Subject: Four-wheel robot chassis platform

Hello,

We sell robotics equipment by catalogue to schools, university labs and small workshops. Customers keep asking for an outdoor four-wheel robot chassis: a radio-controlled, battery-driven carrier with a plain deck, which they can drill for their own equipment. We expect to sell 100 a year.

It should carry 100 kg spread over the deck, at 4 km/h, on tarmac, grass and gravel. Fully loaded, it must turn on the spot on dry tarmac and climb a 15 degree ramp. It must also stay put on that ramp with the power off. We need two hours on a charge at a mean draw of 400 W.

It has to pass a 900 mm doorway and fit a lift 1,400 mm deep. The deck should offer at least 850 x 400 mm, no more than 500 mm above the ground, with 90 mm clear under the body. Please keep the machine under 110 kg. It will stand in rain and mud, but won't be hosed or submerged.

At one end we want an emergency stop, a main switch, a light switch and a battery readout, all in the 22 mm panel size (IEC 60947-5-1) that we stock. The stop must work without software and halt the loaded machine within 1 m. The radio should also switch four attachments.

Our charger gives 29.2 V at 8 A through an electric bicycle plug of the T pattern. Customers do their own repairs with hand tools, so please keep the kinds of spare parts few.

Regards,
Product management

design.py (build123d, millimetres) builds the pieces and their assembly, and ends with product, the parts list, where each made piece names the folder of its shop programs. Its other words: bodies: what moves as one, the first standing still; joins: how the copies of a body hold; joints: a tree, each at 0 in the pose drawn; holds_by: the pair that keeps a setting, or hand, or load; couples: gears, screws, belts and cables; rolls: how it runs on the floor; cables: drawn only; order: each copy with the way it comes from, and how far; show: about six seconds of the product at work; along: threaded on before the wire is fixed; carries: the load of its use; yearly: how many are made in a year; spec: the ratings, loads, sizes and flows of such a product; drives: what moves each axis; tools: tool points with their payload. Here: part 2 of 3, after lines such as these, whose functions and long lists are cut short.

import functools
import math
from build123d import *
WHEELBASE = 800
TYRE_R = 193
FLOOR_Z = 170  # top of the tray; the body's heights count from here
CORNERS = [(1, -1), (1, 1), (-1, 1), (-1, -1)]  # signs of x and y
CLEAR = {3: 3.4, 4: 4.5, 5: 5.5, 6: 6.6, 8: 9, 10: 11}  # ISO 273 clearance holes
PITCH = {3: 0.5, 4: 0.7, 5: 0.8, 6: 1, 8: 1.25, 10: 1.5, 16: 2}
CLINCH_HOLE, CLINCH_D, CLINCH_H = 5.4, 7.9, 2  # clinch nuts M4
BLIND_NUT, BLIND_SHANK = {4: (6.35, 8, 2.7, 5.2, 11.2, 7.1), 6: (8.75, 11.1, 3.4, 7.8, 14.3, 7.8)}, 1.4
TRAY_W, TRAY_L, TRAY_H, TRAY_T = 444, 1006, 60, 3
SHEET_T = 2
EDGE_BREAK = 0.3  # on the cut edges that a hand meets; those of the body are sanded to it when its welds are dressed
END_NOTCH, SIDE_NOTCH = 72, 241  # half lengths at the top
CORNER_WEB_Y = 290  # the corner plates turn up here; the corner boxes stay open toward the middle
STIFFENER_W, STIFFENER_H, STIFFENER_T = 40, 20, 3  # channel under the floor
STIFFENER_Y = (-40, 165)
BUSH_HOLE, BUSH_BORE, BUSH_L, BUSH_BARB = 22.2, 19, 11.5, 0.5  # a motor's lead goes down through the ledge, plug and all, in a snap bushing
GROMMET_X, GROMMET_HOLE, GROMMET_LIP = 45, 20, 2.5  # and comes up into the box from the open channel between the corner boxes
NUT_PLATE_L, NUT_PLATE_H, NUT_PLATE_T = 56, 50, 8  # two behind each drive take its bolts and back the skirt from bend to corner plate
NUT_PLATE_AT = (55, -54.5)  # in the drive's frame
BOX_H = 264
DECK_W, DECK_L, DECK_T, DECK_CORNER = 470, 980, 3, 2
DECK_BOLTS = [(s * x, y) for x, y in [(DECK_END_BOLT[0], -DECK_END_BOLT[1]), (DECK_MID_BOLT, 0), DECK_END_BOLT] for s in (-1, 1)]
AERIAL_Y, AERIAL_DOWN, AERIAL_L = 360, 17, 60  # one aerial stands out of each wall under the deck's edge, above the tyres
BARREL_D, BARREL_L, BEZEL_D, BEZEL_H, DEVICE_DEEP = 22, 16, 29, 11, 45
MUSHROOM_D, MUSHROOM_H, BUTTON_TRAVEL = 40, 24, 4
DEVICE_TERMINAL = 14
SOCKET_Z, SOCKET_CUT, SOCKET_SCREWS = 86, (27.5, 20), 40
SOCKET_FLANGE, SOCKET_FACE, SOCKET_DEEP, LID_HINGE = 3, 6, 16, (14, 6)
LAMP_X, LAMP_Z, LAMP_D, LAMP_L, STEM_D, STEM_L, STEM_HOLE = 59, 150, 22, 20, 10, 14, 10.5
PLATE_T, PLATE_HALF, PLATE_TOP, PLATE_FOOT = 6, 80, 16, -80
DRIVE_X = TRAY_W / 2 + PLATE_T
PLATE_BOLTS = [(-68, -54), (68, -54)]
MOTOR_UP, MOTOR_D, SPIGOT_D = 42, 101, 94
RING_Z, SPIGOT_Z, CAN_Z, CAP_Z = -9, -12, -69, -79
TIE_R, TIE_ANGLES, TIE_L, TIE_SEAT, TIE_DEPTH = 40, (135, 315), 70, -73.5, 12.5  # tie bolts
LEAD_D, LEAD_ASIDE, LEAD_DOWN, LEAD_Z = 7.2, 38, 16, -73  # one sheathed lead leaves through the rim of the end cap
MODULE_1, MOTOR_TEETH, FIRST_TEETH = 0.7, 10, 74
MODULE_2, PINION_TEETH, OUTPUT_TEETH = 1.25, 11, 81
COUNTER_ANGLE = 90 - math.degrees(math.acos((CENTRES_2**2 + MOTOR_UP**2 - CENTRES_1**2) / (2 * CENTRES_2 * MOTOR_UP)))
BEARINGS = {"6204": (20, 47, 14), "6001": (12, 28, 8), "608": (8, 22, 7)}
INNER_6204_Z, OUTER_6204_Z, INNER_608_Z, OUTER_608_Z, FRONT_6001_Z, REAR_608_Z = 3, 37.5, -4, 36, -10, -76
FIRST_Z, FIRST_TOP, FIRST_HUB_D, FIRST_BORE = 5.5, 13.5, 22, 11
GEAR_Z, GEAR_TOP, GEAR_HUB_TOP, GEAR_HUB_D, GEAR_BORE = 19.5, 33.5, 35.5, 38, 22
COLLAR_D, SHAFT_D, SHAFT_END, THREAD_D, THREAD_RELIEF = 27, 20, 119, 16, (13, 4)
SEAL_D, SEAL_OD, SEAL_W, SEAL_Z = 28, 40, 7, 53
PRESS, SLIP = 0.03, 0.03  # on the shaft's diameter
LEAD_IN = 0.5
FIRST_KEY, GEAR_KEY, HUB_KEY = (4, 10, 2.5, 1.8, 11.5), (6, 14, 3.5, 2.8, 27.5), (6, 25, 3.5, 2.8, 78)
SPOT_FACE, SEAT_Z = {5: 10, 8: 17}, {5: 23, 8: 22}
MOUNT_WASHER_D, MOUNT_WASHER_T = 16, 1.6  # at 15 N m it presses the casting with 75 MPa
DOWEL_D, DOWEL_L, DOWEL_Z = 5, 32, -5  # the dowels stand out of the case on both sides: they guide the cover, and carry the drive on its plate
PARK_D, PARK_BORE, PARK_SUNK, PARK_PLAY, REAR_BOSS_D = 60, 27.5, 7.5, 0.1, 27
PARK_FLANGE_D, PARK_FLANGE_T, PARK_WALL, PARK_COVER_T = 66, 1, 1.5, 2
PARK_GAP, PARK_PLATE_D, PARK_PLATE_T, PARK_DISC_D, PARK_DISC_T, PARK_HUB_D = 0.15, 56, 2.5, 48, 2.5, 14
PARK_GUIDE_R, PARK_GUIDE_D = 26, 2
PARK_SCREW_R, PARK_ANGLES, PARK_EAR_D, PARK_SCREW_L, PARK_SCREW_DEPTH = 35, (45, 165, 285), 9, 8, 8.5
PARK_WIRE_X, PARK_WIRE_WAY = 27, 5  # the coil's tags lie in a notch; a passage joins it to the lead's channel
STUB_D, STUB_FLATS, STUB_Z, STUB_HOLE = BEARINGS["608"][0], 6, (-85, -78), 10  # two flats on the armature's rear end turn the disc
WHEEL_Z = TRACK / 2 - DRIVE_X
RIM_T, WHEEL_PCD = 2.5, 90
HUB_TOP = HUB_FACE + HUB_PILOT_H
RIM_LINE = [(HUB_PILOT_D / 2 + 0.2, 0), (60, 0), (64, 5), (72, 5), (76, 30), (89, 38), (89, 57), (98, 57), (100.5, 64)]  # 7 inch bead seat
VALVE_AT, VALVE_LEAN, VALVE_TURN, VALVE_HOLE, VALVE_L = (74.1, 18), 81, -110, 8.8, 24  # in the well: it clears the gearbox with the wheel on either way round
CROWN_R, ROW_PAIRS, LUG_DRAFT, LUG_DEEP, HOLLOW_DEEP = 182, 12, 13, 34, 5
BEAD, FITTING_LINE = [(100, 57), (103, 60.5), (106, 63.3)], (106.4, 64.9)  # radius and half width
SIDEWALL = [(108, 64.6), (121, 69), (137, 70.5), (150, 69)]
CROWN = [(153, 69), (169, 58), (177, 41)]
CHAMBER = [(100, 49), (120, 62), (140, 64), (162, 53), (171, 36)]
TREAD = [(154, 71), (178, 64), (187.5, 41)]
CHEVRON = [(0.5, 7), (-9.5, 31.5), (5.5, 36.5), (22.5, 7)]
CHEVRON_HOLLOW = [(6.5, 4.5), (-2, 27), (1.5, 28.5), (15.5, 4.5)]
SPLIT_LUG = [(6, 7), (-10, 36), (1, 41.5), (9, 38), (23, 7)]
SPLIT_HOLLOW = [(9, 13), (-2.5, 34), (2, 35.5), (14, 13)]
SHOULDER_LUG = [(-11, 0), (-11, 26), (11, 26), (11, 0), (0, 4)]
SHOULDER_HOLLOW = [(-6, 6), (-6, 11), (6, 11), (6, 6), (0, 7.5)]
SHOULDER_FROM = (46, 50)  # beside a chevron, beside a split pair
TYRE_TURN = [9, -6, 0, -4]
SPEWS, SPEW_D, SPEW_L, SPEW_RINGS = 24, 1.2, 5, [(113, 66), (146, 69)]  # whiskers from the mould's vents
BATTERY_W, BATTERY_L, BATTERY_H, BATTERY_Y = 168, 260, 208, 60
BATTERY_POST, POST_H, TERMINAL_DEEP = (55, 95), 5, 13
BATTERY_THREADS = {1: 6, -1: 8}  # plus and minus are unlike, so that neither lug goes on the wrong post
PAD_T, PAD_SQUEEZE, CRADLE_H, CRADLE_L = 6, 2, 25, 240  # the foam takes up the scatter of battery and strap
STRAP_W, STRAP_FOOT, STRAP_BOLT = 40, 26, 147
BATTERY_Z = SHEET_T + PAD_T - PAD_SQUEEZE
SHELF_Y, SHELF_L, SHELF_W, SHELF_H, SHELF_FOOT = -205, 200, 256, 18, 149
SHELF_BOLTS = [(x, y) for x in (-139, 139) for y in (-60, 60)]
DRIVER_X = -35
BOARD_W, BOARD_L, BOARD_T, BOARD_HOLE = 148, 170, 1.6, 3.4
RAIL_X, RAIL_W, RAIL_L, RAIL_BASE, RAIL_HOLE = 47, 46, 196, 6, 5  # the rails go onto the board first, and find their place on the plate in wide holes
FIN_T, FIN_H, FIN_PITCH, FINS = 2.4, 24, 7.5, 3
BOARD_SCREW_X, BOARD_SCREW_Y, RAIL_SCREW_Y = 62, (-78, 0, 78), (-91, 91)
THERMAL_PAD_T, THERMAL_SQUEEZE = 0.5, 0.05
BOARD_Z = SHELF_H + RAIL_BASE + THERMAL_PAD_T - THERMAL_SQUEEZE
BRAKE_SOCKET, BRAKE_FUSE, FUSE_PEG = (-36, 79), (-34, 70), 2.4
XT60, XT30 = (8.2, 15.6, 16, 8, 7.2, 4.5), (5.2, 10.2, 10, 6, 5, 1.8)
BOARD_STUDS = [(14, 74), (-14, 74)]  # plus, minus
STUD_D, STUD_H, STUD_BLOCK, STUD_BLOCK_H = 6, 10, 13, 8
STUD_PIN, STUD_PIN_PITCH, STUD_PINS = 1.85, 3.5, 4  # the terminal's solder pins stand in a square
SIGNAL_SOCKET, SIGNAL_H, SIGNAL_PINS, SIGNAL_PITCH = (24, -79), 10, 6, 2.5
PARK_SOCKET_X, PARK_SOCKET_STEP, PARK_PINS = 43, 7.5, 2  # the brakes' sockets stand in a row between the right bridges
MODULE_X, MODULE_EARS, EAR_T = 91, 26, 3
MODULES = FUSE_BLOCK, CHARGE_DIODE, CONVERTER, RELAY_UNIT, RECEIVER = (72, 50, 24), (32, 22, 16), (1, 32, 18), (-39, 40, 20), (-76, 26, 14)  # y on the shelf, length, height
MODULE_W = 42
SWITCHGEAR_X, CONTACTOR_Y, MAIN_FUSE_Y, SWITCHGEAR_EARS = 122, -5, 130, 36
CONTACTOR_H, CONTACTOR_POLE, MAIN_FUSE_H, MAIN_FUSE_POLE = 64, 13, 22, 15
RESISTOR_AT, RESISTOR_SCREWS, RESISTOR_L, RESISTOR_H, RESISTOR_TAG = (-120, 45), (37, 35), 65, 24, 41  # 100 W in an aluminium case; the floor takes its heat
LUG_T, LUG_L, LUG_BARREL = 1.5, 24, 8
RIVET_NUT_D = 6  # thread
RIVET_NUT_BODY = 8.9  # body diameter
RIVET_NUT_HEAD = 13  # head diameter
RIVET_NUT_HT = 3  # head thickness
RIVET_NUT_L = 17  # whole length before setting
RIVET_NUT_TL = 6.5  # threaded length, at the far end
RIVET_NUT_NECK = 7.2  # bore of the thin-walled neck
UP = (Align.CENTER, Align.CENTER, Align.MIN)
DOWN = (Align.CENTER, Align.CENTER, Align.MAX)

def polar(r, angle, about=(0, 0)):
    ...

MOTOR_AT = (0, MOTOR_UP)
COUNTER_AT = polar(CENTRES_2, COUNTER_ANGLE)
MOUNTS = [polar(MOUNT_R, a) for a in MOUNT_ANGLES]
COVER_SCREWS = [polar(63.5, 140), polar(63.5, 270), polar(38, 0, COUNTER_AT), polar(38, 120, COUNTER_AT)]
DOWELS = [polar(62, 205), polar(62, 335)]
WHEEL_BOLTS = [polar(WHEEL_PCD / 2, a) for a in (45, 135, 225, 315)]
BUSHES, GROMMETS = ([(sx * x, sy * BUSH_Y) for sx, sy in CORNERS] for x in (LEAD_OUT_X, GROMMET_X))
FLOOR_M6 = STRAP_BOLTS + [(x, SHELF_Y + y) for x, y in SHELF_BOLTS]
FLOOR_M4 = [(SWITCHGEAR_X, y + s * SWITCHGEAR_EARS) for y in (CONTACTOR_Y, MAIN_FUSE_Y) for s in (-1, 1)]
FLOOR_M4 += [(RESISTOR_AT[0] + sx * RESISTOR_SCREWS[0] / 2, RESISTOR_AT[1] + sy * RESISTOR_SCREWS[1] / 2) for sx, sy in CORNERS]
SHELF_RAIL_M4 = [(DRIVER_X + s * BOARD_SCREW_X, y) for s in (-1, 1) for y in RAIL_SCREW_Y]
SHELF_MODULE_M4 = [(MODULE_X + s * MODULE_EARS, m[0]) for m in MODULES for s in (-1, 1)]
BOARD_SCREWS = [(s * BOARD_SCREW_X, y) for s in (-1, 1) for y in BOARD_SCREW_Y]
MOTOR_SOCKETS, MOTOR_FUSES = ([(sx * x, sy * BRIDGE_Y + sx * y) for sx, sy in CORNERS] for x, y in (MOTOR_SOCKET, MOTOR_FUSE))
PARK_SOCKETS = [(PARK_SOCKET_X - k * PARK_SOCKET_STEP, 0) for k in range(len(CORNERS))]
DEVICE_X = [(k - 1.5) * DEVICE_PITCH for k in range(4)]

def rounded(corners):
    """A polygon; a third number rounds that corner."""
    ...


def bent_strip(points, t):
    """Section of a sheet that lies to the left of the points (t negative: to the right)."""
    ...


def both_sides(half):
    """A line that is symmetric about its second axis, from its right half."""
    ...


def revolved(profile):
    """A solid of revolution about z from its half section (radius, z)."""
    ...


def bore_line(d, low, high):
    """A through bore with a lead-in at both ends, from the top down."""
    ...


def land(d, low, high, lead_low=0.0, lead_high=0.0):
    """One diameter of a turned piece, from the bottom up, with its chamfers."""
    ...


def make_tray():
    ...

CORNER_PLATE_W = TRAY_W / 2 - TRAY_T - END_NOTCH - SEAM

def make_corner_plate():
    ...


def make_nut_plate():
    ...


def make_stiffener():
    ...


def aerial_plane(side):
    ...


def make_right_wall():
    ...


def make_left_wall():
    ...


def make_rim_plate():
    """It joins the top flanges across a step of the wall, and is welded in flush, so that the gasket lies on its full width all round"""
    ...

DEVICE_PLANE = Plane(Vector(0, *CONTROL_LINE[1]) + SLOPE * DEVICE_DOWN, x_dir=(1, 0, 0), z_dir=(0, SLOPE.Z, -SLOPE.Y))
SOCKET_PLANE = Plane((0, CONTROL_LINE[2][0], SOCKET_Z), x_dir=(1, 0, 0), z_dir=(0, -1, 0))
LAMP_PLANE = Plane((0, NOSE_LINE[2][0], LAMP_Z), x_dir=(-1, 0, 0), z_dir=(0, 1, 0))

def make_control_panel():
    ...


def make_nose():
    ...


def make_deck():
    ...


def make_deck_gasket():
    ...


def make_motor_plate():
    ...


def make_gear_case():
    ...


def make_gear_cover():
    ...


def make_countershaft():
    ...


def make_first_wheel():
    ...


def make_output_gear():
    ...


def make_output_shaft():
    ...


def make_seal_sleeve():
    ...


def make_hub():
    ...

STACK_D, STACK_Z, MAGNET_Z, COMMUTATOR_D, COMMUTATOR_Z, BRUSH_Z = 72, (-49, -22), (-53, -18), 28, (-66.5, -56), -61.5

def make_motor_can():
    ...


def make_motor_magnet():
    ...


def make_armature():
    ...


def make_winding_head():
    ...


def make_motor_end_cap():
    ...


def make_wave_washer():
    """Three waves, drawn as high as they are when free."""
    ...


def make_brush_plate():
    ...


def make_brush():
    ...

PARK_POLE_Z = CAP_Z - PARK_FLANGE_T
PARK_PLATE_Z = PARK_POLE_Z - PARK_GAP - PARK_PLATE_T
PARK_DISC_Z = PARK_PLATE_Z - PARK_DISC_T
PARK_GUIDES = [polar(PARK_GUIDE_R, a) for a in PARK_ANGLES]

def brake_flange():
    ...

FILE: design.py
def make_brake_body():
    """Its potted coil, and the springs that press the plate onto the disc, lie inside it and are left out"""
    back = CAP_Z + PARK_SUNK - 2 * PARK_PLAY  # it seats on its flange, clear of the recess's floor
    with BuildPart() as body:
        add(revolved(land(PARK_D, PARK_POLE_Z, back, lead_high=LEAD_IN) + bore_line(PARK_BORE, PARK_POLE_Z, back)))
        with BuildSketch(Plane.XY.offset(PARK_POLE_Z)):
            add(brake_flange())
        extrude(amount=PARK_FLANGE_T)
        with Locations(*[(x, y, PARK_POLE_Z) for x, y in PARK_GUIDES]):  # the plate slides on these pins
            Cylinder(PARK_GUIDE_D / 2, PARK_PLATE_T + 1, align=DOWN)
        with Locations((PARK_WIRE_X, 0, LEAD_Z)):
            Box(PARK_WIRE_WAY, PARK_WIRE_WAY, PARK_WIRE_WAY, align=(Align.MIN, Align.CENTER, Align.CENTER), mode=Mode.SUBTRACT)
    return body.part


def make_brake_plate():
    with BuildPart() as plate:
        with BuildSketch(Plane.XY.offset(PARK_PLATE_Z)):
            Circle(PARK_PLATE_D / 2)
            Circle(PARK_BORE / 2, mode=Mode.SUBTRACT)
            with Locations(*PARK_GUIDES):
                Circle((PARK_GUIDE_D + PARK_PLAY) / 2, mode=Mode.SUBTRACT)
        extrude(amount=PARK_PLATE_T)
    return plate.part


def make_brake_disc():
    """It is lined on both faces, and its steel hub floats along the armature's flats."""
    with BuildPart() as disc:
        with Locations((0, 0, PARK_DISC_Z)):
            Cylinder(PARK_DISC_D / 2, PARK_DISC_T, align=UP)
            Cylinder(PARK_HUB_D / 2, PARK_POLE_Z - PARK_DISC_Z, align=UP)
        with BuildSketch(Plane.XY.offset(PARK_DISC_Z)):
            Circle(STUB_D / 2)
            Rectangle(STUB_FLATS, 2 * STUB_D, mode=Mode.INTERSECT)
        extrude(amount=PARK_POLE_Z - PARK_DISC_Z, mode=Mode.SUBTRACT)
        chamfer(disc.faces().sort_by(Axis.Z)[-1].inner_wires()[0].edges(), EDGE_BREAK)
    return disc.part


def make_brake_cover():
    """It shuts the brake against the weather, and its floor is the disc's second friction face."""
    r, end, relief_r = PARK_D / 2, PARK_DISC_Z - PARK_COVER_T, PARK_BORE / 2
    with BuildPart() as cover:
        add(revolved([(0, end), (r, end, 2.5), (r, PARK_POLE_Z), (r - PARK_WALL, PARK_POLE_Z), (r - PARK_WALL, PARK_DISC_Z, 1),
                      (relief_r, PARK_DISC_Z), (relief_r, end + PARK_COVER_T / 2), (0, end + PARK_COVER_T / 2)]))
        with BuildSketch(Plane.XY.offset(PARK_POLE_Z)):
            add(brake_flange())
        extrude(amount=-PARK_COVER_T)
    return cover.part


# ---------------------------------------------------------------- Wheel, bought complete
def make_rim():
    with BuildPart() as rim:
        with BuildSketch(Plane.XZ):
            add(bent_strip(RIM_LINE, RIM_T))
            mirror(about=Plane.XZ)
        revolve(axis=Axis.Z)
        with Locations(*WHEEL_BOLTS):
            Hole(CLEAR[10] / 2)
        with Locations(VALVE_PLACE):
            Cylinder(VALVE_HOLE / 2, 4 * RIM_T, mode=Mode.SUBTRACT)
    return rim.part


VALVE_PLACE = Rot(0, 0, VALVE_TURN) * Pos(VALVE_AT[0], 0, VALVE_AT[1]) * Rot(0, -VALVE_LEAN, 0)


def make_valve():
    r = VALVE_HOLE / 2
    with BuildPart() as valve:
        add(revolved([(0, -3), (r + 1, -3, 1), (r + 1, 0), (r, 0), (r, RIM_T), (r + 1, RIM_T + 0.5), (3.5, 11), (3.5, VALVE_L - 10), (4.5, VALVE_L - 10), (4.5, VALVE_L, 1.5), (0, VALVE_L)]))
    return valve.part


def tread_lug(outline, hollows, top):
    """A drafted lug that stands along +y, with the hollows in its face."""
    face = Plane((0, top, 0), x_dir=(1, 0, 0), z_dir=(0, 1, 0))
    with BuildPart() as lug:
        with BuildSketch(face.offset(4)):
            add(rounded([(t, -w) for t, w in outline]))
        extrude(amount=-LUG_DEEP)
        draft(lug.faces().filter_by(Axis.Y, reverse=True), face, LUG_DRAFT)
        with BuildSketch(face.offset(-HOLLOW_DEEP)):
            for hollow in hollows:
                add(rounded([(t, -w) for t, w in hollow]))
        extrude(amount=2 * HOLLOW_DEEP, mode=Mode.SUBTRACT)
    return lug.part


def across(points):
    return [(a, -b) for a, b in points]


@functools.cache
def make_tyre():
    seat_r, flange_w = RIM_LINE[-3]
    with BuildPart() as band:  # the lugs end at the tread's envelope
        with BuildSketch(Plane.XZ):
            with BuildLine():
                Spline(*TREAD[1:], (TYRE_R, 0), *across(TREAD[:0:-1]))
                under = [TREAD[1], TREAD[0], (TREAD[0][0], 64), (167, 54), (175, 34), (178, 0)]
                Polyline(*under, *across(under[-2::-1]))
            make_face()
        revolve(axis=Axis.Z)
    rows = []
    for k, start in enumerate(SHOULDER_FROM):
        with BuildPart() as shoulder:
            add(tread_lug([(t, start + w) for t, w in SHOULDER_LUG], [[(t, start + w) for t, w in SHOULDER_HOLLOW]], 182))
            with Locations((0, 169, 70)):  # recess in the buttress
                Box(11, 10, 12, mode=Mode.SUBTRACT)
        with BuildPart() as row:
            add(shoulder.part)
            if k:
                add(tread_lug(SPLIT_LUG, [SPLIT_HOLLOW], 190))
            mirror(about=Plane.XY)
            if not k:
                add(tread_lug(CHEVRON + across(CHEVRON[::-1]), [CHEVRON_HOLLOW, across(CHEVRON_HOLLOW)], 191))
            add(band.part, mode=Mode.INTERSECT)
        rows += [lug.rotate(Axis.Z, (2 * n - k) * 180 / ROW_PAIRS, transform=True) for n in range(ROW_PAIRS) for lug in row.part.solids()]
    with BuildPart() as tyre:
        with BuildSketch(Plane.XZ):
            with BuildLine():
                for side in (list, across):
                    Polyline(*side([CHAMBER[0], (seat_r, 46), (seat_r, flange_w - 3), (seat_r + 3, flange_w), BEAD[0]]))
                    Spline(*side(BEAD))
                    ThreePointArc(*side([BEAD[-1], FITTING_LINE, SIDEWALL[0]]))
                    Spline(*side(SIDEWALL))
                    ThreePointArc(*side([SIDEWALL[-1], (151.5, 70.2), CROWN[0]]))  # rib round the sidewall
                    Spline(*side([*CROWN, (CROWN_R, 0.6)]))
                ThreePointArc((CROWN_R, 0.6), (CROWN_R + 0.5, 0), (CROWN_R, -0.6))  # mould seam
                Spline(*CHAMBER, (CROWN_R - 7, 0), *across(CHAMBER[::-1]))
            make_face()
        revolve(axis=Axis.Z)
        with Locations(*[(*polar(r, (k + 0.5) * 360 / SPEWS), s * (w + SPEW_L / 2 - 0.5)) for r, w in SPEW_RINGS for k in range(SPEWS) for s in (-1, 1)]):
            Cylinder(SPEW_D / 2, SPEW_L + 1)
    with BuildPart() as treaded:
        add([Rot(0, 0, 7) * tyre.part, *rows])
    return treaded.part


# ---------------------------------------------------------------- Battery fixing and electronics
def make_battery_cradle():
    half = BATTERY_W / 2 + 0.5 + SHEET_T
    with BuildPart() as cradle:
        with BuildSketch(Plane.XZ):
            add(bent_strip(both_sides([(half, 0), (half, CRADLE_H)]), SHEET_T))
        extrude(amount=CRADLE_L / 2, both=True)
        fillet(cradle.edges().filter_by(Axis.X).group_by(Axis.Z)[-1], 5)
    return cradle.part


def make_battery_pad():
    with BuildPart() as pad:
        with BuildSketch():
            RectangleRounded(BATTERY_W - 8, CRADLE_L - 10, 8)
        extrude(amount=PAD_T)
    return pad.part


def make_battery_strap():
    leg, top = BATTERY_L / 2 + 2.5, BATTERY_Z + BATTERY_H
    with BuildPart() as strap:
        with BuildSketch(Plane.YZ):
            add(bent_strip(both_sides([(leg, top), (leg, 0), (leg + STRAP_FOOT, 0)]), SHEET_T))
        extrude(amount=STRAP_W / 2, both=True)
        with GridLocations(0, 2 * STRAP_BOLT, 1, 2):
            Hole(CLEAR[6] / 2 + 0.2)
    return strap.part


def make_equipment_plate():
    leg, top = SHELF_W / 2 - SHEET_T, SHELF_H - SHEET_T
    with BuildPart() as plate:
        with BuildSketch(Plane.XZ):
            add(bent_strip(both_sides([(leg, top), (leg, 0), (SHELF_FOOT, 0)]), SHEET_T))
        extrude(amount=SHELF_L / 2, both=True)
        with Locations(*SHELF_BOLTS):
            Hole(CLEAR[6] / 2 + 0.2)
        with Locations(*SHELF_RAIL_M4, *SHELF_MODULE_M4):
            Hole(CLINCH_HOLE / 2)
    return plate.part


FIN_FROM = [RAIL_W - FIN_T - k * FIN_PITCH for k in range(FINS)]
RAIL_SECTION = [(0, 0), (RAIL_W, 0), *[p for x in FIN_FROM for p in [(x + FIN_T, RAIL_BASE), (x + FIN_T, RAIL_BASE + FIN_H), (x, RAIL_BASE + FIN_H), (x, RAIL_BASE)]][1:], (0, RAIL_BASE)]
RAIL_HOLE_X = BOARD_SCREW_X - RAIL_X


def make_heat_sink():
    with BuildPart() as rail:
        with BuildSketch(Plane.XZ):
            add(rounded(RAIL_SECTION))
        extrude(amount=RAIL_L / 2, both=True)
        with Locations(*[(RAIL_HOLE_X, y) for y in BOARD_SCREW_Y]):
            Hole(1.5)  # M3
        with Locations(*[(RAIL_HOLE_X, y) for y in RAIL_SCREW_Y]):
            Hole(RAIL_HOLE / 2)
    return rail.part


def make_thermal_pad():
    with BuildPart() as pad:
        with BuildSketch():
            with Locations((BOARD_W / 4 + RAIL_X / 2 - BOARD_SCREW_X, 0)):
                RectangleRounded(BOARD_W / 2 - RAIL_X, BOARD_L, 2)
            with Locations(*[(0, y) for y in BOARD_SCREW_Y]):
                Circle(CLEAR[3] / 2, mode=Mode.SUBTRACT)
        extrude(amount=THERMAL_PAD_T)
    return pad.part


def make_driver_board():
    with BuildPart() as board:
        with BuildSketch():
            Rectangle(BOARD_W, BOARD_L)
            with Locations(*BOARD_SCREWS):
                Circle(BOARD_HOLE / 2, mode=Mode.SUBTRACT)
            for places, (*_, pitch, pin) in ((MOTOR_SOCKETS, XT60), ([Pos(*BRAKE_SOCKET) * Rot(0, 0, 90)], XT30)):
                with Locations(*places):
                    with GridLocations(0, pitch, 1, 2):
                        Circle(pin / 2, mode=Mode.SUBTRACT)
            with Locations(*MOTOR_FUSES, BRAKE_FUSE):
                Circle(FUSE_PEG / 2, mode=Mode.SUBTRACT)
            with Locations(*BOARD_STUDS):
                with GridLocations(STUD_PIN_PITCH, STUD_PIN_PITCH, STUD_PINS, STUD_PINS):
                    Circle(STUD_PIN / 2, mode=Mode.SUBTRACT)
        extrude(amount=BOARD_T)
    return board.part


def xt_outline(size, inset):
    """The two cut corners key the plug."""
    w, length, corner = size[0] / 2 - inset, size[1] / 2 - inset, 0.3 * size[0]
    return rounded(both_sides([(w - corner, length), (w, length - corner), (w, -length)]))


def make_xt_socket(size):
    _, _, height, plug_h, *_ = size
    with BuildPart() as socket:
        extrude(xt_outline(size, 0), amount=height)
        with BuildSketch(Plane.XY.offset(height)):
            add(xt_outline(size, 0.8))
        extrude(amount=1 - plug_h, mode=Mode.SUBTRACT)
    return socket.part


def make_xt_plug(size):
    plug_h = size[3]
    with BuildPart() as plug:
        extrude(xt_outline(size, 0), amount=plug_h)
        extrude(xt_outline(size, 0.78), amount=1 - plug_h)
    return plug.part


def xh_length(pins):
    return (pins - 1) * SIGNAL_PITCH + 4.9


def make_signal_socket(pins=SIGNAL_PINS):
    with BuildPart() as socket:
        Box(xh_length(pins), 5.8, 7, align=UP)
        with Locations((0, 0, 2)):
            Box(xh_length(pins) - 1.6, 4.2, 5, align=UP, mode=Mode.SUBTRACT)
            with Locations((0, -2.5)):  # key
                Box(5, 1, 5, align=UP, mode=Mode.SUBTRACT)
    return socket.part


def make_signal_plug(pins=SIGNAL_PINS):
    with BuildPart() as plug:
        with Locations((0, 0, 2)):
            Box(xh_length(pins) - 1.56, 4.24, SIGNAL_H - 2, align=UP)
            with Locations((0, -2.4)):
                Box(5, 0.8, SIGNAL_H - 2, align=UP)
    return plug.part


def make_board_stud():
    with BuildPart() as stud:
        Box(STUD_BLOCK, STUD_BLOCK, STUD_BLOCK_H, align=UP)
        Cylinder(STUD_D / 2, STUD_BLOCK_H + STUD_H, align=UP)
    return stud.part


def make_battery():
    with BuildPart() as battery:
        with BuildSketch():
            RectangleRounded(BATTERY_W - 2, BATTERY_L - 2, 8)
        extrude(amount=BATTERY_H - 25)
        with BuildSketch(Plane.XY.offset(BATTERY_H)):  # lid
            RectangleRounded(BATTERY_W, BATTERY_L, 9)
        extrude(amount=-25)
        fillet(battery.faces().sort_by(Axis.Z)[-1].edges(), 3)
        for s, d in BATTERY_THREADS.items():
            with Locations((s * BATTERY_POST[0], s * BATTERY_POST[1], BATTERY_H)):
                Cylinder(d + 2, POST_H, align=UP)
                with Locations((0, 0, POST_H)):
                    Hole(d / 2, TERMINAL_DEEP)
    return battery.part


def eared_case(w, length, h, ears):
    """A moulded case with two screw ears."""
    with BuildPart() as case:
        with BuildSketch():
            RectangleRounded(w, length, 3)
        extrude(amount=h)
        fillet(case.faces().sort_by(Axis.Z)[-1].edges(), 1.5)
        with BuildSketch():
            SlotCenterToCenter(2 * math.hypot(*ears), 12, rotation=90 if ears[1] else 0)
            with Locations(ears, (-ears[0], -ears[1])):
                Circle(CLEAR[4] / 2, mode=Mode.SUBTRACT)
        extrude(amount=EAR_T)
    return case.part


COIL_TABS = [(x, 0, CONTACTOR_H) for x in (-16, 16)]


def make_contactor():
    with BuildPart() as contactor:
        add(eared_case(44, 50, CONTACTOR_H - 5, (0, SWITCHGEAR_EARS)))
        with GridLocations(0, 2 * CONTACTOR_POLE, 1, 2):
            Cylinder(7, CONTACTOR_H, align=UP)
            with Locations((0, 0, CONTACTOR_H)):
                Hole(3, TERMINAL_DEEP)  # M6
        with Locations(*COIL_TABS):
            Box(0.8, 6.3, 6, align=DOWN)
    return contactor.part

def make_brake_resistor():
    with BuildPart() as resistor:
        with BuildSketch(Plane.XZ):
            add(rounded(both_sides([(13.5, RESISTOR_H, 4), (13.5, EAR_T), (23.7, EAR_T), (23.7, 0)])))
            with Locations((0, RESISTOR_H)):  # cooling grooves
                with GridLocations(4, 0, 5, 1):
                    Rectangle(2, 5, mode=Mode.SUBTRACT)
        extrude(amount=RESISTOR_L / 2, both=True)
        with GridLocations(*RESISTOR_SCREWS, 2, 2):
            Hole(CLEAR[4] / 2)
        with Locations((0, 0, RESISTOR_H / 2)):
            Box(5, 2 * RESISTOR_TAG + 6, 3, align=DOWN)
    return resistor.part


FUSE_TAP = (16, -18, MAIN_FUSE_H)


def make_main_fuse():
    with BuildPart() as fuse:
        add(eared_case(44, 52, MAIN_FUSE_H - 2, (0, SWITCHGEAR_EARS)))
        Box(13, 2 * MAIN_FUSE_POLE + 14, MAIN_FUSE_H, align=UP)  # the link's blades
        Box(13, 12, MAIN_FUSE_H + 6, align=UP)
        with Locations(*[(0, s * MAIN_FUSE_POLE, MAIN_FUSE_H) for s in (-1, 1)]):
            Hole(3, TERMINAL_DEEP)  # M6
        with Locations(FUSE_TAP[:2]):  # the tap, and its blade fuse
            Cylinder(2.5, MAIN_FUSE_H, align=UP)
        with Locations((FUSE_TAP[0], 0)):
            Box(5, 19, MAIN_FUSE_H + 7, align=UP)
    return fuse.part


FUSE_WAYS, BUS_WAYS, TERMINAL_ROW, TERMINAL_H = (-13, 0, 13), (-15, -9, -3, 3, 9, 15), 18, 2


def make_fuse_block():
    _, length, h = FUSE_BLOCK
    with BuildPart() as block:
        add(eared_case(MODULE_W, length, h, (MODULE_EARS, 0)))
        with Locations(*[(x, TERMINAL_ROW, h) for x in FUSE_WAYS], *[(x, -TERMINAL_ROW, h) for x in BUS_WAYS]):
            Cylinder(2.5, TERMINAL_H, align=UP)
        with Locations(*[(x, 0, h) for x in FUSE_WAYS[1:]]):  # blade fuses
            Box(5, 19, 9, align=UP)
    return block.part


def cased_module(size, ways):
    """A cased board with a row of terminals on top."""
    _, length, h = size
    with BuildPart() as module:
        add(eared_case(MODULE_W, length, h, (MODULE_EARS, 0)))
        with Locations(*[(x, 0, h) for x in ways]):
            Box(5, 8, TERMINAL_H, align=UP)
    return module.part


DIODE_WAYS, CONVERTER_WAYS, RECEIVER_WAYS, RELAY_WAYS = (-8, 8), (-12, 0, 12), (-16, -8, 0, 8, 16), (-15, -5, 1, 7, 13)


def make_charge_diode():
    return cased_module(CHARGE_DIODE, DIODE_WAYS)


def make_converter():
    return cased_module(CONVERTER, CONVERTER_WAYS)


def make_receiver():
    return cased_module(RECEIVER, RECEIVER_WAYS)


def make_relay_unit():
    return cased_module(RELAY_UNIT, RELAY_WAYS)


def make_aerial():
    with BuildPart() as aerial:
        add(revolved([(0, -STEM_L), (STEM_D / 2, -STEM_L), (STEM_D / 2, 0), (8, 0), (8, 5, 1.5), (5, 8), (4, AERIAL_L, 3), (0, AERIAL_L)]))
    return aerial.part


def make_cable_lug(stud):
    with BuildPart() as lug:
        with BuildSketch():
            Circle(stud)
            Rectangle(14, LUG_BARREL, align=(Align.MIN, Align.CENTER))
            Circle(stud / 2 + 0.2, mode=Mode.SUBTRACT)
        extrude(amount=LUG_T)
        with BuildSketch(Plane.YZ.offset(LUG_L)):
            with Locations((0, LUG_BARREL / 2 + 0.3)):
                Circle(LUG_BARREL / 2)
        extrude(amount=stud + 3 - LUG_L)
    return lug.part


def make_terminal_cover():
    """A cap over the bolt, and a slit sleeve that clips round the lug's barrel."""
    barrel = Plane.YZ.shift_origin((0, 0, LUG_BARREL / 2 + 0.3))
    with BuildPart() as cover:
        add(revolved([(0, 0), (8.7, 0), (8.7, 11, 3), (0, 11)]))
        with BuildSketch(barrel):
            Circle(LUG_BARREL / 2 + 1.5)
        extrude(amount=LUG_L)
        with BuildSketch(barrel):
            Circle(LUG_BARREL / 2)
            Rectangle(LUG_BARREL - 1, LUG_BARREL, align=(Align.CENTER, Align.MAX))
        extrude(amount=LUG_L, mode=Mode.SUBTRACT)
        Cylinder(7.3, 9, align=UP, mode=Mode.SUBTRACT)
        split(bisect_by=Plane.XY.offset(LUG_T + 0.1), keep=Keep.TOP)
    return cover.part


def make_cable_clip():
    """Its latch is drawn shut"""
    with BuildPart() as clip:
        with BuildSketch(Plane.XZ):
            add(rounded(both_sides([(14, 12, 3), (14, 0)])))
            add(rounded(both_sides([(12.5, 10.5, 1.5), (12.5, 1.5)])), mode=Mode.SUBTRACT)
        extrude(amount=6, both=True)
    return clip.part


def make_snap_bushing():
    r, bore, root, catch = BUSH_HOLE / 2 - 0.05, BUSH_BORE / 2, 1.3 - BUSH_L, -TRAY_T - 0.3
    with BuildPart() as fingers:
        add(revolved([(r - 0.9, root), (r, root), (r + BUSH_BARB + 0.05, catch), (r + BUSH_BARB - 0.8, catch)]))
        Box(2 * BUSH_HOLE, 3.6, BUSH_L, align=DOWN, mode=Mode.INTERSECT)
    with BuildPart() as bushing:
        add(revolved([(bore, 1.6, 0.6), (r + 1, 1.6, 0.6), (r + 1, 0), (r, 0), (r, 0.6 - BUSH_L), (r - 0.6, -BUSH_L), (bore, -BUSH_L)]))
        Box(2 * BUSH_HOLE, 5, -root, align=DOWN, mode=Mode.SUBTRACT)
        add(fingers.part)
    return bushing.part


def make_grommet():
    """It is slit, so that it goes round a lead that has its plug on."""
    r, bore, foot = GROMMET_HOLE / 2, LEAD_D / 2, -TRAY_T - GROMMET_LIP
    with BuildPart() as grommet:
        add(revolved([(bore, GROMMET_LIP), (r + GROMMET_LIP, GROMMET_LIP, 1.5), (r + GROMMET_LIP, 0), (r, 0), (r, -TRAY_T), (r + 1.2, -TRAY_T), (r - 1, foot), (bore, foot)]))
        Box(GROMMET_HOLE, 0.2, GROMMET_HOLE, align=(Align.MIN, Align.CENTER, Align.CENTER), mode=Mode.SUBTRACT)
    return grommet.part


# ---------------------------------------------------------------- Panel devices; the panel's face is z = 0
STEM_R, WELL_Z, BARREL_FLATS = 9, -4, 18


def device_body(height, well_r):
    r = BEZEL_D / 2
    with BuildPart() as body:
        add(revolved([(0, -BARREL_L), (BARREL_D / 2, -BARREL_L), (BARREL_D / 2, 0), (r, 0), (r, height, 1.5), (well_r, height), (well_r, 2), (STEM_R + 0.1, 2), (STEM_R + 0.1, WELL_Z - BUTTON_TRAVEL), (0, WELL_Z - BUTTON_TRAVEL)]))
        with Locations((0, 0, -BARREL_L)):  # two flats key the contact block
            with GridLocations(BARREL_FLATS + 4, 0, 2, 1):
                Box(4, BARREL_D, 4, align=UP, mode=Mode.SUBTRACT)
    return body.part


def make_stop_body():
    return device_body(8, 11.6)


def make_stop_head():
    r = MUSHROOM_D / 2
    with BuildPart() as head:
        add(revolved([(0, WELL_Z), (STEM_R, WELL_Z), (STEM_R, 13), (r, 13, 1), (r, MUSHROOM_H - 2.5, 3), (13, MUSHROOM_H), (0, MUSHROOM_H)]))
        with BuildSketch(Plane.XY.offset(MUSHROOM_H)):  # moulded ring in the face
            Circle(9.5)
            Circle(8.7, mode=Mode.SUBTRACT)
        extrude(amount=-0.5, mode=Mode.SUBTRACT)
    return head.part


def make_switch_bezel():
    return device_body(BEZEL_H, 11.6)


def make_selector_handle():
    with BuildPart() as handle:
        add(revolved([(0, WELL_Z), (STEM_R, WELL_Z), (STEM_R, 2.1), (11.5, 2.1), (11.5, BEZEL_H + 0.2), (13, BEZEL_H + 0.2), (13, BEZEL_H + 2, 1), (0, BEZEL_H + 2)]))
        with BuildSketch(Plane.XY.offset(BEZEL_H + 1)):
            with Locations((0, -2)):
                RectangleRounded(7, 30, 3)
        extrude(amount=11, taper=3)
        fillet(handle.faces().sort_by(Axis.Z)[-1].edges(), 0.8)
    return handle.part


def make_light_button():
    with BuildPart() as button:
        add(revolved([(0, WELL_Z), (STEM_R, WELL_Z), (STEM_R, 2 + BUTTON_TRAVEL), (11.5, 2 + BUTTON_TRAVEL), (11.5, BEZEL_H + 0.5, 1), (0, BEZEL_H + 0.5)]))
    return button.part


def make_contact_block():
    with BuildPart() as block:
        with Locations((0, 0, 4 - BARREL_L)):
            Box(30, 30, 8, align=DOWN)
        with BuildSketch(Plane.XY.offset(-BARREL_L)):
            Circle(BARREL_D / 2)
            Rectangle(BARREL_FLATS, BARREL_D, mode=Mode.INTERSECT)
        extrude(amount=4, mode=Mode.SUBTRACT)
        with Locations((0, 0, 2 - DEVICE_DEEP)):
            Box(12, 38, DEVICE_DEEP - BARREL_L - 6, align=UP)
            with GridLocations(0, 2 * DEVICE_TERMINAL, 1, 2):
                Cylinder(3, 2, align=DOWN)
    return block.part


METER_RIM_H, LENS_SEAT_D, LENS_SEAT_H = 4, 25, 4  # the lens is pushed onto a spigot


def make_voltmeter():
    with BuildPart() as meter:
        add(revolved([(0, 2 - DEVICE_DEEP), (10, 2 - DEVICE_DEEP), (10, -BARREL_L), (BARREL_D / 2, -BARREL_L), (BARREL_D / 2, 0), (BEZEL_D / 2, 0), (BEZEL_D / 2, METER_RIM_H), (0, METER_RIM_H)]))
        with Locations((0, 0, METER_RIM_H)):
            Cylinder((LENS_SEAT_D + PRESS) / 2, LENS_SEAT_H, align=UP)
        with Locations((0, 0, 2 - DEVICE_DEEP)):
            with GridLocations(0, 12, 1, 2):
                Cylinder(3, 2, align=DOWN)
    return meter.part


def make_voltmeter_lens():
    with BuildPart() as lens:
        add(revolved([(0, METER_RIM_H), (BEZEL_D / 2, METER_RIM_H), (BEZEL_D / 2 - 0.5, BEZEL_H + 2, 3), (0, BEZEL_H + 2)]))
        with Locations((0, 0, METER_RIM_H)):
            Cylinder(LENS_SEAT_D / 2, LENS_SEAT_H + 1, align=UP, mode=Mode.SUBTRACT)
    return lens.part


def make_ring_nut():
    with BuildPart() as nut:
        with BuildSketch():
            Circle(BEZEL_D / 2)
            with PolarLocations(BEZEL_D / 2, 12):
                Circle(1.2, mode=Mode.SUBTRACT)
            Circle(BARREL_D / 2, mode=Mode.SUBTRACT)
        extrude(amount=5)
    return nut.part


SOCKET_TABS = (-7, 7)


def make_charging_socket():
    hinge_y, hinge_z = LID_HINGE
    with BuildPart() as socket:
        with BuildSketch():
            add(rounded([(-14, -12, 3), (14, -12, 3), (27.5, 0, 5), (14, 12, 3), (-14, 12, 3), (-27.5, 0, 5)]))
            with GridLocations(SOCKET_SCREWS, 0, 2, 1):
                Circle(CLEAR[4] / 2, mode=Mode.SUBTRACT)
        extrude(amount=SOCKET_FLANGE)
        with BuildSketch():
            RectangleRounded(30, 22, 3)
        extrude(amount=SOCKET_FACE)
        with BuildSketch():
            RectangleRounded(SOCKET_CUT[0] - 0.4, SOCKET_CUT[1] - 0.4, 2)
        extrude(amount=-SOCKET_DEEP)
        with BuildSketch(Plane.XY.offset(SOCKET_FACE)):  # the keyed mouth; its middle pin lies crosswise and keeps a mains lead out
            add(rounded(both_sides([(7.5, 8), (12, 3.5), (12, -8, 1.5)])))
            with Locations(*[(x, -2) for x in SOCKET_TABS]):
                Rectangle(2, 4, mode=Mode.SUBTRACT)
            with Locations((0, 2)):
                Rectangle(5, 2, mode=Mode.SUBTRACT)
        extrude(amount=-17, mode=Mode.SUBTRACT)
        with Locations(*[(x, 0, -SOCKET_DEEP) for x in SOCKET_TABS]):
            Box(0.8, 6.3, 8, align=DOWN)
        with BuildSketch(*[Plane.YZ.offset(x) for x in (-11.5, 11.5)]):  # hinge ears
            add(rounded([(hinge_y - 4.5, 0), (hinge_y + 4.5, 0), (hinge_y + 2.5, hinge_z + 2.5, 2), (hinge_y - 4.5, hinge_z + 2.5)]))
        extrude(amount=1.25, both=True)
        with Locations(Pos(0, hinge_y, hinge_z) * Rot(0, 90, 0)):
            Cylinder(1, 24)
    return socket.part


def make_socket_lid():
    """A spring in its knuckle shuts it onto a seal; both are left out"""
    hinge_y, hinge_z = LID_HINGE
    outline = rounded(both_sides([(11, 9, 2), (15.5, 4.5, 2), (15.5, -12, 3)]))
    with BuildPart() as lid:
        with BuildSketch(Plane.XY.offset(SOCKET_FACE)):
            add(outline)
            with Locations((0, 11)):
                Rectangle(19.6, 6)
            with Locations((0, -9)):  # finger tab
                Circle(5.5)
        extrude(amount=2.5)
        with BuildSketch(Plane.XY.offset(SOCKET_FACE + 2.5)):  # the face lies in a raised border
            offset(outline, -1.5)
        extrude(amount=-0.6, mode=Mode.SUBTRACT)
        with Locations(Pos(0, hinge_y, hinge_z) * Rot(0, 90, 0)):
            Cylinder(2.5, 19.6)
            Cylinder(1.1, 19.6, mode=Mode.SUBTRACT)
    return lid.part


def make_lamp():
    r = LAMP_D / 2
    with BuildPart() as lamp:
        add(revolved([(0, -STEM_L), (STEM_D / 2, -STEM_L), (STEM_D / 2, 0), (r - 0.5, 0), (r - 0.5, LAMP_L - 3), (r, LAMP_L - 3), (r, LAMP_L, 0.5),
                      (r - 1.5, LAMP_L), (r - 1.5, LAMP_L - 2), (r - 2.5, LAMP_L - 2), (3, LAMP_L - 9), (0, LAMP_L - 9)]))
        with Locations((0, 0, LAMP_L - 9)):  # the LED
            Sphere(2.5)
    return lamp.part


def make_lamp_lens():
    with BuildPart() as lens:
        add(revolved([(0, LAMP_L - 2), (LAMP_D / 2 - 1.5, LAMP_L - 2), (LAMP_D / 2 - 1.5, LAMP_L), (4, LAMP_L + 0.8, 10), (0, LAMP_L + 0.8)]))
    return lens.part


# ---------------------------------------------------------------- Standard parts
def shank(d, length):
    lead = min(0.12 * d, 0.6)
    return revolved([(0, -length), (d / 2 - lead, -length), (d / 2, lead - length), (d / 2, 0), (0, 0)])


def hexagon(flats, height):
    with BuildPart() as head:
        with BuildSketch():
            RegularPolygon(flats / 2, 6, major_radius=False)
        extrude(amount=height)
        Cone(0.48 * flats + 1.7 * height, 0.48 * flats, height, align=UP, mode=Mode.INTERSECT)
    return head.part


def flanged_head(d, height):
    flats, flange = {6: (10, 14.2), 8: (13, 18)}[d]
    with BuildPart() as head:
        add(hexagon(flats, height))
        add(revolved([(0, 0), (flange / 2, 0), (flange / 2, 1.2), (flats / 2 - 0.2, 2.3), (0, 2.3)]))
    return head.part


FLANGE_HEAD_H = {6: 6.6, 8: 8.1}


def make_flange_bolt(d, length):
    with BuildPart() as bolt:
        add(flanged_head(d, FLANGE_HEAD_H[d]))
        add(shank(d, length))
    return bolt.part


def make_deck_bolt():
    with BuildPart() as bolt:
        add(make_flange_bolt(6, 20))
        with Locations((0, 0, FLANGE_HEAD_H[6])):  # indented head with a cross recess
            Hole(4, 0.6)
            with PolarLocations(0, 2, angular_range=180):
                Box(6, 1.3, 3.5, align=DOWN, mode=Mode.SUBTRACT)
    return bolt.part


def make_wheel_bolt():
    with BuildPart() as bolt:
        add(hexagon(16, 6.4))
        add(shank(10, 16))
    return bolt.part


def make_flange_nut(d):
    with BuildPart() as nut:
        add(flanged_head(d, d))
        Hole(d / 2)
    return nut.part


def make_cap_screw(d, length):
    head, key = {4: (7, 3), 5: (8.5, 4), 8: (13, 6)}[d]
    with BuildPart() as screw:
        Cylinder(head / 2, d, align=UP)
        chamfer(screw.faces().sort_by(Axis.Z)[-1].edges(), 0.08 * d)
        add(shank(d, length))
        with BuildSketch(Plane.XY.offset(d)):
            RegularPolygon(key / 2, 6, major_radius=False)
        extrude(amount=-0.55 * d, mode=Mode.SUBTRACT)
    return screw.part


def make_mount_bolt():
    with BuildPart() as bolt:
        add(make_cap_screw(8, 40))
        Cylinder(MOUNT_WASHER_D / 2, MOUNT_WASHER_T, align=DOWN)  # captive washer
    return bolt.part


def make_pan_screw(d, length):
    head, height = {3: (5.6, 2.4), 4: (8, 3.1)}[d]
    with BuildPart() as screw:
        Cylinder(head / 2, height, align=UP)
        fillet(screw.faces().sort_by(Axis.Z)[-1].edges(), 0.55 * height)
        add(shank(d, length))
        with BuildSketch(Plane.XY.offset(height)):
            Rectangle(d, 0.22 * d)
            Rectangle(0.22 * d, d)
        extrude(amount=-0.55 * height, mode=Mode.SUBTRACT)
    return screw.part


def make_nut(d, flats, height, collar=0):
    with BuildPart() as nut:
        add(hexagon(flats, height))
        if collar:
            Cylinder(0.47 * flats, height + collar, align=UP)
            chamfer(nut.faces().sort_by(Axis.Z)[-1].edges(), 1.6)
        Hole(d / 2)
    return nut.part


def make_clinch_nut():
    with BuildPart() as nut:
        Cylinder(CLINCH_D / 2, CLINCH_H, align=UP)
        Cylinder(CLINCH_HOLE / 2, 0.9, align=DOWN)
        Hole(2)
    return nut.part


def make_blind_nut(d):
    hole, flange, flange_h, barrel, length, deep = BLIND_NUT[d]
    with BuildPart() as nut:
        add(revolved([(0, -BLIND_SHANK), *land(hole, -BLIND_SHANK, 0), *land(flange, 0, flange_h), *land(barrel, flange_h, length - BLIND_SHANK, lead_high=0.8), (0, length - BLIND_SHANK)]))
        with Locations((0, 0, -BLIND_SHANK)):
            Cylinder(d / 2, deep + 2 * PITCH[d], align=UP, mode=Mode.SUBTRACT)
    return nut.part


def make_rivet_nut():
    """Drawn as sold; setting folds its neck into a collar under the flange"""
    with BuildPart() as nut:
        Cylinder(RIVET_NUT_HEAD / 2, RIVET_NUT_HT, align=(Align.CENTER, Align.CENTER, Align.MIN))
        Cylinder(RIVET_NUT_BODY / 2, RIVET_NUT_L - RIVET_NUT_HT, align=(Align.CENTER, Align.CENTER, Align.MAX))
        chamfer(nut.faces().sort_by(Axis.Z)[0].edges(), 0.4)
        with Locations((0, 0, (RIVET_NUT_HT - RIVET_NUT_L) / 2 - 0.3)):
            with PolarLocations(RIVET_NUT_BODY / 2, 24):  # straight knurl
                Box(0.3, 0.06 * RIVET_NUT_BODY, RIVET_NUT_L - RIVET_NUT_HT - 0.6, mode=Mode.SUBTRACT)
        Cylinder(RIVET_NUT_D / 2, 3 * RIVET_NUT_L, mode=Mode.SUBTRACT)
        with Locations((0, 0, RIVET_NUT_HT - RIVET_NUT_L + RIVET_NUT_TL)):  # the neck that folds
            Cylinder(RIVET_NUT_NECK / 2, RIVET_NUT_L, align=(Align.CENTER, Align.CENTER, Align.MIN), mode=Mode.SUBTRACT)
    return nut.part


def make_ring(bore, outside, height):
    with BuildPart() as ring:
        Cylinder(outside / 2, height, align=UP)
        Hole(bore / 2)
    return ring.part


def make_inner_ring(name):
    d, outside, width = BEARINGS[name]
    return make_ring(d, d + 0.32 * (outside - d), width)


def make_outer_ring(name):
    d, outside, width = BEARINGS[name]
    inside = (d + 0.32 * (outside - d)) / 2 + 0.3
    with BuildPart() as ring:
        add(revolved([(inside, 0), *land(outside, 0, width, 0.3, 0.3), (inside, width)]))
    return ring.part


def make_shaft_seal():
    r, out = SEAL_D / 2, SEAL_OD / 2
    with BuildPart() as seal:  # the lip faces the grease, at z = 0
        add(revolved([*land(SEAL_OD, 0, SEAL_W, 0.5, 0.5), (r + 1.5, SEAL_W), (r + 1.4, 5), (r, 2), (r + 1.6, 0.4), (r + 2.6, 0.6), (r + 2.8, 2.5), (r + 2.1, 5), (out - 1.7, 5), (out - 1.7, 0)]))
    return seal.part


def make_key(key):
    width, length = key[:2]
    with BuildPart() as bar:
        with BuildSketch():
            SlotOverall(length, width)
        extrude(amount=width)
        chamfer(bar.faces().filter_by(Axis.Z).edges(), 0.3)
    return bar.part


def make_dowel():
    with BuildPart() as pin:
        add(revolved([(0, 0), *land(DOWEL_D, 0, DOWEL_L, 0.4, 0.4), (0, DOWEL_L)]))
    return pin.part


# ---------------------------------------------------------------- Places
FLIP = Rot(180, 0, 0)
FLOOR = Pos(0, 0, FLOOR_Z)
SHELF = FLOOR * Pos(0, SHELF_Y)
BOARD = SHELF * Pos(DRIVER_X, 0, BOARD_Z)
BOARD_TOP = BOARD * Pos(0, 0, BOARD_T)
BATTERY = FLOOR * Pos(0, BATTERY_Y, BATTERY_Z)
CONTACTOR = FLOOR * Pos(SWITCHGEAR_X, CONTACTOR_Y)
MAIN_FUSE = FLOOR * Pos(SWITCHGEAR_X, MAIN_FUSE_Y)
RESISTOR = FLOOR * Pos(*RESISTOR_AT)
AERIALS = [FLOOR * aerial_plane(side).location for side in (1, -1)]
RIM_PLATES = [FLOOR * Pos(0, 0, BOX_H - SHEET_T / 2) * Rot(90 - 90 * sy, 90 - 90 * sx, 0) * Pos(0, 0, -SHEET_T / 2) for sx, sy in CORNERS]
DRIVE_SOCKETS = [BOARD_TOP * Pos(x, y) * Rot(0, 0, 90 + 90 * sx) for (x, y), (sx, _) in zip(MOTOR_SOCKETS, CORNERS)]
PARK_SOCKET_PLACES = [BOARD_TOP * Pos(x, y) * Rot(0, 0, 90) for x, y in PARK_SOCKETS]
RESISTOR_SOCKET = BOARD_TOP * Pos(*BRAKE_SOCKET) * Rot(0, 0, -90)
BLOCK_PLACE, DIODE_PLACE, CONVERTER_PLACE, RELAY_PLACE, RECEIVER_PLACE = (SHELF * Pos(MODULE_X, m[0], SHELF_H) for m in MODULES)
DEVICES = STOP, SELECTOR, BUTTON, METER = [FLOOR * DEVICE_PLANE.location * Pos(x, 0) for x in DEVICE_X]
SOCKET = FLOOR * SOCKET_PLANE.location
LAMPS = [FLOOR * LAMP_PLANE.location * Pos(x, 0) for x in (LAMP_X, -LAMP_X)]
DECK_Z = FLOOR_Z + BOX_H + RIVET_NUT_HT
# The heavy terminals, each turned the way its cable leaves: battery, main fuse, contactor and driver, two each
POLES = [BATTERY * Pos(*BATTERY_POST, BATTERY_H + POST_H), BATTERY * Pos(-BATTERY_POST[0], -BATTERY_POST[1], BATTERY_H + POST_H) * Rot(0, 0, -90),
         *[MAIN_FUSE * Pos(0, s * MAIN_FUSE_POLE, MAIN_FUSE_H) * Rot(0, 0, s * 90) for s in (1, -1)],
         *[CONTACTOR * Pos(0, s * CONTACTOR_POLE, CONTACTOR_H) * Rot(0, 0, s * 90) for s in (1, -1)],
         *[BOARD_TOP * Pos(x, y, STUD_BLOCK_H) * Rot(0, 0, turn) for (x, y), turn in zip(BOARD_STUDS, (45, 90))]]
M6_POLES = [POLES[0], *POLES[2:]]  # all but the battery's minus

DRIVES = [Plane((sx * DRIVE_X, sy * WHEELBASE / 2, TYRE_R), x_dir=(0, sx, 0), z_dir=(sx, 0, 0)).location for sx, sy in CORNERS]
NUT_PLATES = [d * Pos(s * NUT_PLATE_AT[0], NUT_PLATE_AT[1], -PLATE_T - TRAY_T - NUT_PLATE_T / 2) * Rot(0, 90 - 90 * s, 0) for d in DRIVES for s in (1, -1)]
COUNTER_TURN = COUNTER_ANGLE + 180 + 180 / PINION_TEETH  # teeth stand in each other's gaps
TO_MOTOR = math.degrees(math.atan2(MOTOR_UP - COUNTER_AT[1], -COUNTER_AT[0]))
ARMATURE_TURN = TO_MOTOR + 180 + 180 / MOTOR_TEETH + (TO_MOTOR - COUNTER_TURN) * FIRST_TEETH / MOTOR_TEETH
OUTPUTS = [d * Rot(0, 0, COUNTER_ANGLE) for d in DRIVES]
COUNTERS = [d * Pos(*COUNTER_AT) * Rot(0, 0, COUNTER_TURN) for d in DRIVES]
MOTORS = [d * Pos(*MOTOR_AT) for d in DRIVES]
WHEELS = [d * Pos(0, 0, WHEEL_Z) for d in OUTPUTS]
# On top of each tyre the chevrons point to the nearer end of the vehicle
TYRES = [d * Pos(0, 0, WHEEL_Z) * Rot(0, 0 if sx == sy else 180, 0) * Rot(0, 0, turn) for d, (sx, sy), turn in zip(DRIVES, CORNERS, TYRE_TURN)]
PLACES_6204 = [d * Pos(0, 0, z) for d in DRIVES for z in (INNER_6204_Z, OUTER_6204_Z)]
PLACES_608 = [c * Pos(0, 0, z) for c in COUNTERS for z in (INNER_608_Z, OUTER_608_Z)]


def key_place(key, seat_d):
    return Pos(seat_d / 2 - key[2], 0, key[4]) * Rot(0, 90, 0)


if __name__ == "__main__":
    corner_plate, stiffener, motor_plate, nut_plate = make_corner_plate(), make_stiffener(), make_motor_plate(), make_nut_plate()
    gear_case, gear_cover, rim_plate = make_gear_case(), make_gear_cover(), make_rim_plate()
    countershaft, first_wheel, output_shaft, output_gear = make_countershaft(), make_first_wheel(), make_output_shaft(), make_output_gear()
    seal_sleeve, shaft_seal, hub, rim, tyre, valve = make_seal_sleeve(), make_shaft_seal(), make_hub(), make_rim(), make_tyre(), make_valve()
    can, magnet, armature, winding_head = make_motor_can(), make_motor_magnet(), make_armature(), make_winding_head()
    end_cap, brush_plate, brush = make_motor_end_cap(), make_brush_plate(), make_brush()
    brake_body, brake_plate, brake_disc, brake_cover, brake_screw = make_brake_body(), make_brake_plate(), make_brake_disc(), make_brake_cover(), make_pan_screw(3, PARK_SCREW_L)
    brake_socket, brake_plug = make_signal_socket(PARK_PINS), make_signal_plug(PARK_PINS)
    inner_6204, inner_6001, inner_608 = (make_inner_ring(name) for name in BEARINGS)
    outer_6204, outer_6001, outer_608 = (make_outer_ring(name) for name in BEARINGS)
    rear_inner, rear_outer, wave_washer = make_inner_ring("608"), make_outer_ring("608"), make_wave_washer()
    first_key, gear_key, hub_key, dowel = make_key(FIRST_KEY), make_key(GEAR_KEY), make_key(HUB_KEY), make_dowel()
    shim, hub_washer, hub_nut = make_ring(SHAFT_D + 0.1, 28, OUTER_6204_Z - GEAR_HUB_TOP), make_ring(17, 30, 3), make_nut(THREAD_D, 24, 14.8, 4.8)
    cover_screw, tie_bolt, mount_bolt, mount_nut = make_cap_screw(5, 16), make_cap_screw(5, TIE_L), make_mount_bolt(), make_flange_nut(8)
    plate_bolt, wheel_bolt, deck_bolt, floor_bolt = make_flange_bolt(8, 20), make_wheel_bolt(), make_deck_bolt(), make_flange_bolt(6, 10)
    clinch_nut, blind_m4, blind_m6, rivet_nut = make_clinch_nut(), make_blind_nut(4), make_blind_nut(6), make_rivet_nut()
    snap_bushing, grommet, aerial, socket_screw = make_snap_bushing(), make_grommet(), make_aerial(), make_cap_screw(4, 8)
    screw_m3, screw_m4, floor_screw, rail_screw = make_pan_screw(3, 6), make_pan_screw(4, 8), make_pan_screw(4, 10), make_pan_screw(4, 12)
    ring_nut, stem_nut, stud_nut, cable_clip = make_ring_nut(), make_nut(STEM_D, 16, 5), make_flange_nut(STUD_D), make_cable_clip()
    cable_lug, terminal_cover = make_cable_lug(6), make_terminal_cover()
    heat_sink, thermal_pad, board_stud, motor_socket, motor_plug = make_heat_sink(), make_thermal_pad(), make_board_stud(), make_xt_socket(XT60), make_xt_plug(XT60)
    lamp, lamp_lens, terminal_bolt = make_lamp(), make_lamp_lens(), make_flange_bolt(6, 12)
    behind_sheet = Pos(0, 0, -SHEET_T) * FLIP
    assembly = Compound(children=[
        FLOOR * make_tray(),  # Tray-1
        *[FLOOR * Pos(sx * (END_NOTCH + CORNER_PLATE_W / 2), sy * CORNER_WEB_Y, -TRAY_H) * Rot(0, 0, 90 - 90 * sy) * corner_plate for sx, sy in CORNERS],  # Corner plate
        *[FLOOR * Pos(0, y, -TRAY_T - STIFFENER_H) * stiffener for y in STIFFENER_Y],  # Stiffener
        *[place * nut_plate for place in NUT_PLATES],  # Nut plate
        FLOOR * make_right_wall(),  # Right wall-1
        FLOOR * make_left_wall(),  # Left wall-1
        *[place * rim_plate for place in RIM_PLATES],  # Rim plate
        FLOOR * make_control_panel(),  # Control panel-1
        FLOOR * make_nose(),  # Nose-1
        FLOOR * Pos(0, BATTERY_Y) * make_battery_cradle(),  # Battery cradle-1
        *[FLOOR * Pos(x, y, BOX_H) * rivet_nut for x, y in DECK_BOLTS],  # Rivet nut
        *[FLOOR * Pos(x, y, -TRAY_T) * FLIP * blind_m6 for x, y in FLOOR_M6],  # Floor nut M6
        *[FLOOR * Pos(x, y, -TRAY_T) * FLIP * blind_m4 for x, y in FLOOR_M4],  # Floor nut M4
        *[SOCKET * Pos(s * SOCKET_SCREWS / 2, 0) * behind_sheet * clinch_nut for s in (-1, 1)],  # Socket nut
        *[FLOOR * Pos(x, y) * snap_bushing for x, y in BUSHES],  # Snap bushing
        *[FLOOR * Pos(x, y) * grommet for x, y in GROMMETS],  # Grommet
        FLOOR * Pos(0, 0, BOX_H) * make_deck_gasket(),  # Deck gasket-1
        Pos(0, 0, DECK_Z) * make_deck(),  # Deck-1

        *[Pos(x, y, DECK_Z + DECK_T) * deck_bolt for x, y in DECK_BOLTS],  # Deck bolt
        *[d * Pos(0, 0, -PLATE_T) * motor_plate for d in DRIVES],  # Motor plate
        *[d * Pos(x, y) * plate_bolt for d in DRIVES for x, y in PLATE_BOLTS],  # Plate bolt
        *[d * gear_case for d in DRIVES],  # Gear case
        *[d * gear_cover for d in DRIVES],  # Gear cover
        *[d * Pos(x, y, DOWEL_Z) * dowel for d in DRIVES for x, y in DOWELS],  # Dowel
        *[d * Pos(x, y, SEAT_Z[5]) * cover_screw for d in DRIVES for x, y in COVER_SCREWS],  # Cover screw
        *[d * Pos(x, y, SEAT_Z[8] + MOUNT_WASHER_T) * mount_bolt for d in DRIVES for x, y in MOUNTS],  # Mount bolt
        *[d * Pos(x, y, -PLATE_T) * FLIP * mount_nut for d in DRIVES for x, y in MOUNTS[:2]],  # Mount nut
        *[seat * outer_6204 for seat in PLACES_6204],  # Output bearing outer
        *[seat * inner_6204 for seat in PLACES_6204],  # Output bearing inner
        *[seat * outer_608 for seat in PLACES_608],  # Counter bearing outer
        *[seat * inner_608 for seat in PLACES_608],  # Counter bearing inner
        *[m * Pos(0, 0, FRONT_6001_Z) * outer_6001 for m in MOTORS],  # Front bearing outer
        *[m * Pos(0, 0, FRONT_6001_Z) * inner_6001 for m in MOTORS],  # Front bearing inner
        *[c * countershaft for c in COUNTERS],  # Countershaft
        *[c * key_place(FIRST_KEY, FIRST_BORE) * first_key for c in COUNTERS],  # First key
        *[c * first_wheel for c in COUNTERS],  # First wheel
        *[o * output_shaft for o in OUTPUTS],  # Output shaft
        *[o * key_place(GEAR_KEY, GEAR_BORE) * gear_key for o in OUTPUTS],  # Gear key
        *[o * output_gear for o in OUTPUTS],  # Output gear
        *[o * Pos(0, 0, GEAR_HUB_TOP) * shim for o in OUTPUTS],  # Shim ring
        *[d * Pos(0, 0, SEAL_Z) * shaft_seal for d in DRIVES],  # Shaft seal
        *[o * seal_sleeve for o in OUTPUTS],  # Seal sleeve
        *[o * key_place(HUB_KEY, SHAFT_D) * hub_key for o in OUTPUTS],  # Hub key
        *[o * hub for o in OUTPUTS],  # Hub
        *[o * Pos(0, 0, HUB_TOP) * hub_washer for o in OUTPUTS],  # Hub washer
        *[o * Pos(0, 0, HUB_TOP + 3) * hub_nut for o in OUTPUTS],  # Hub nut
        *[m * can for m in MOTORS],  # Motor can
        *[m * Rot(0, 0, 90 * k) * magnet for m in MOTORS for k in range(4)],  # Motor magnet
        *[m * Rot(0, 0, ARMATURE_TURN) * armature for m in MOTORS],  # Armature
        *[m * end * winding_head for m in MOTORS for end in (Pos(0, 0, STACK_Z[1]), Pos(0, 0, STACK_Z[0]) * FLIP)],  # Motor winding
        *[m * end_cap for m in MOTORS],  # Motor end cap
        *[m * brush_plate for m in MOTORS],  # Motor brush plate
        *[m * Rot(0, 0, 45 + 90 * k) * brush for m in MOTORS for k in range(4)],  # Motor brush
        *[m * Pos(0, 0, REAR_608_Z) * rear_outer for m in MOTORS],  # Rear bearing outer
        *[m * Pos(0, 0, REAR_608_Z) * rear_inner for m in MOTORS],  # Rear bearing inner
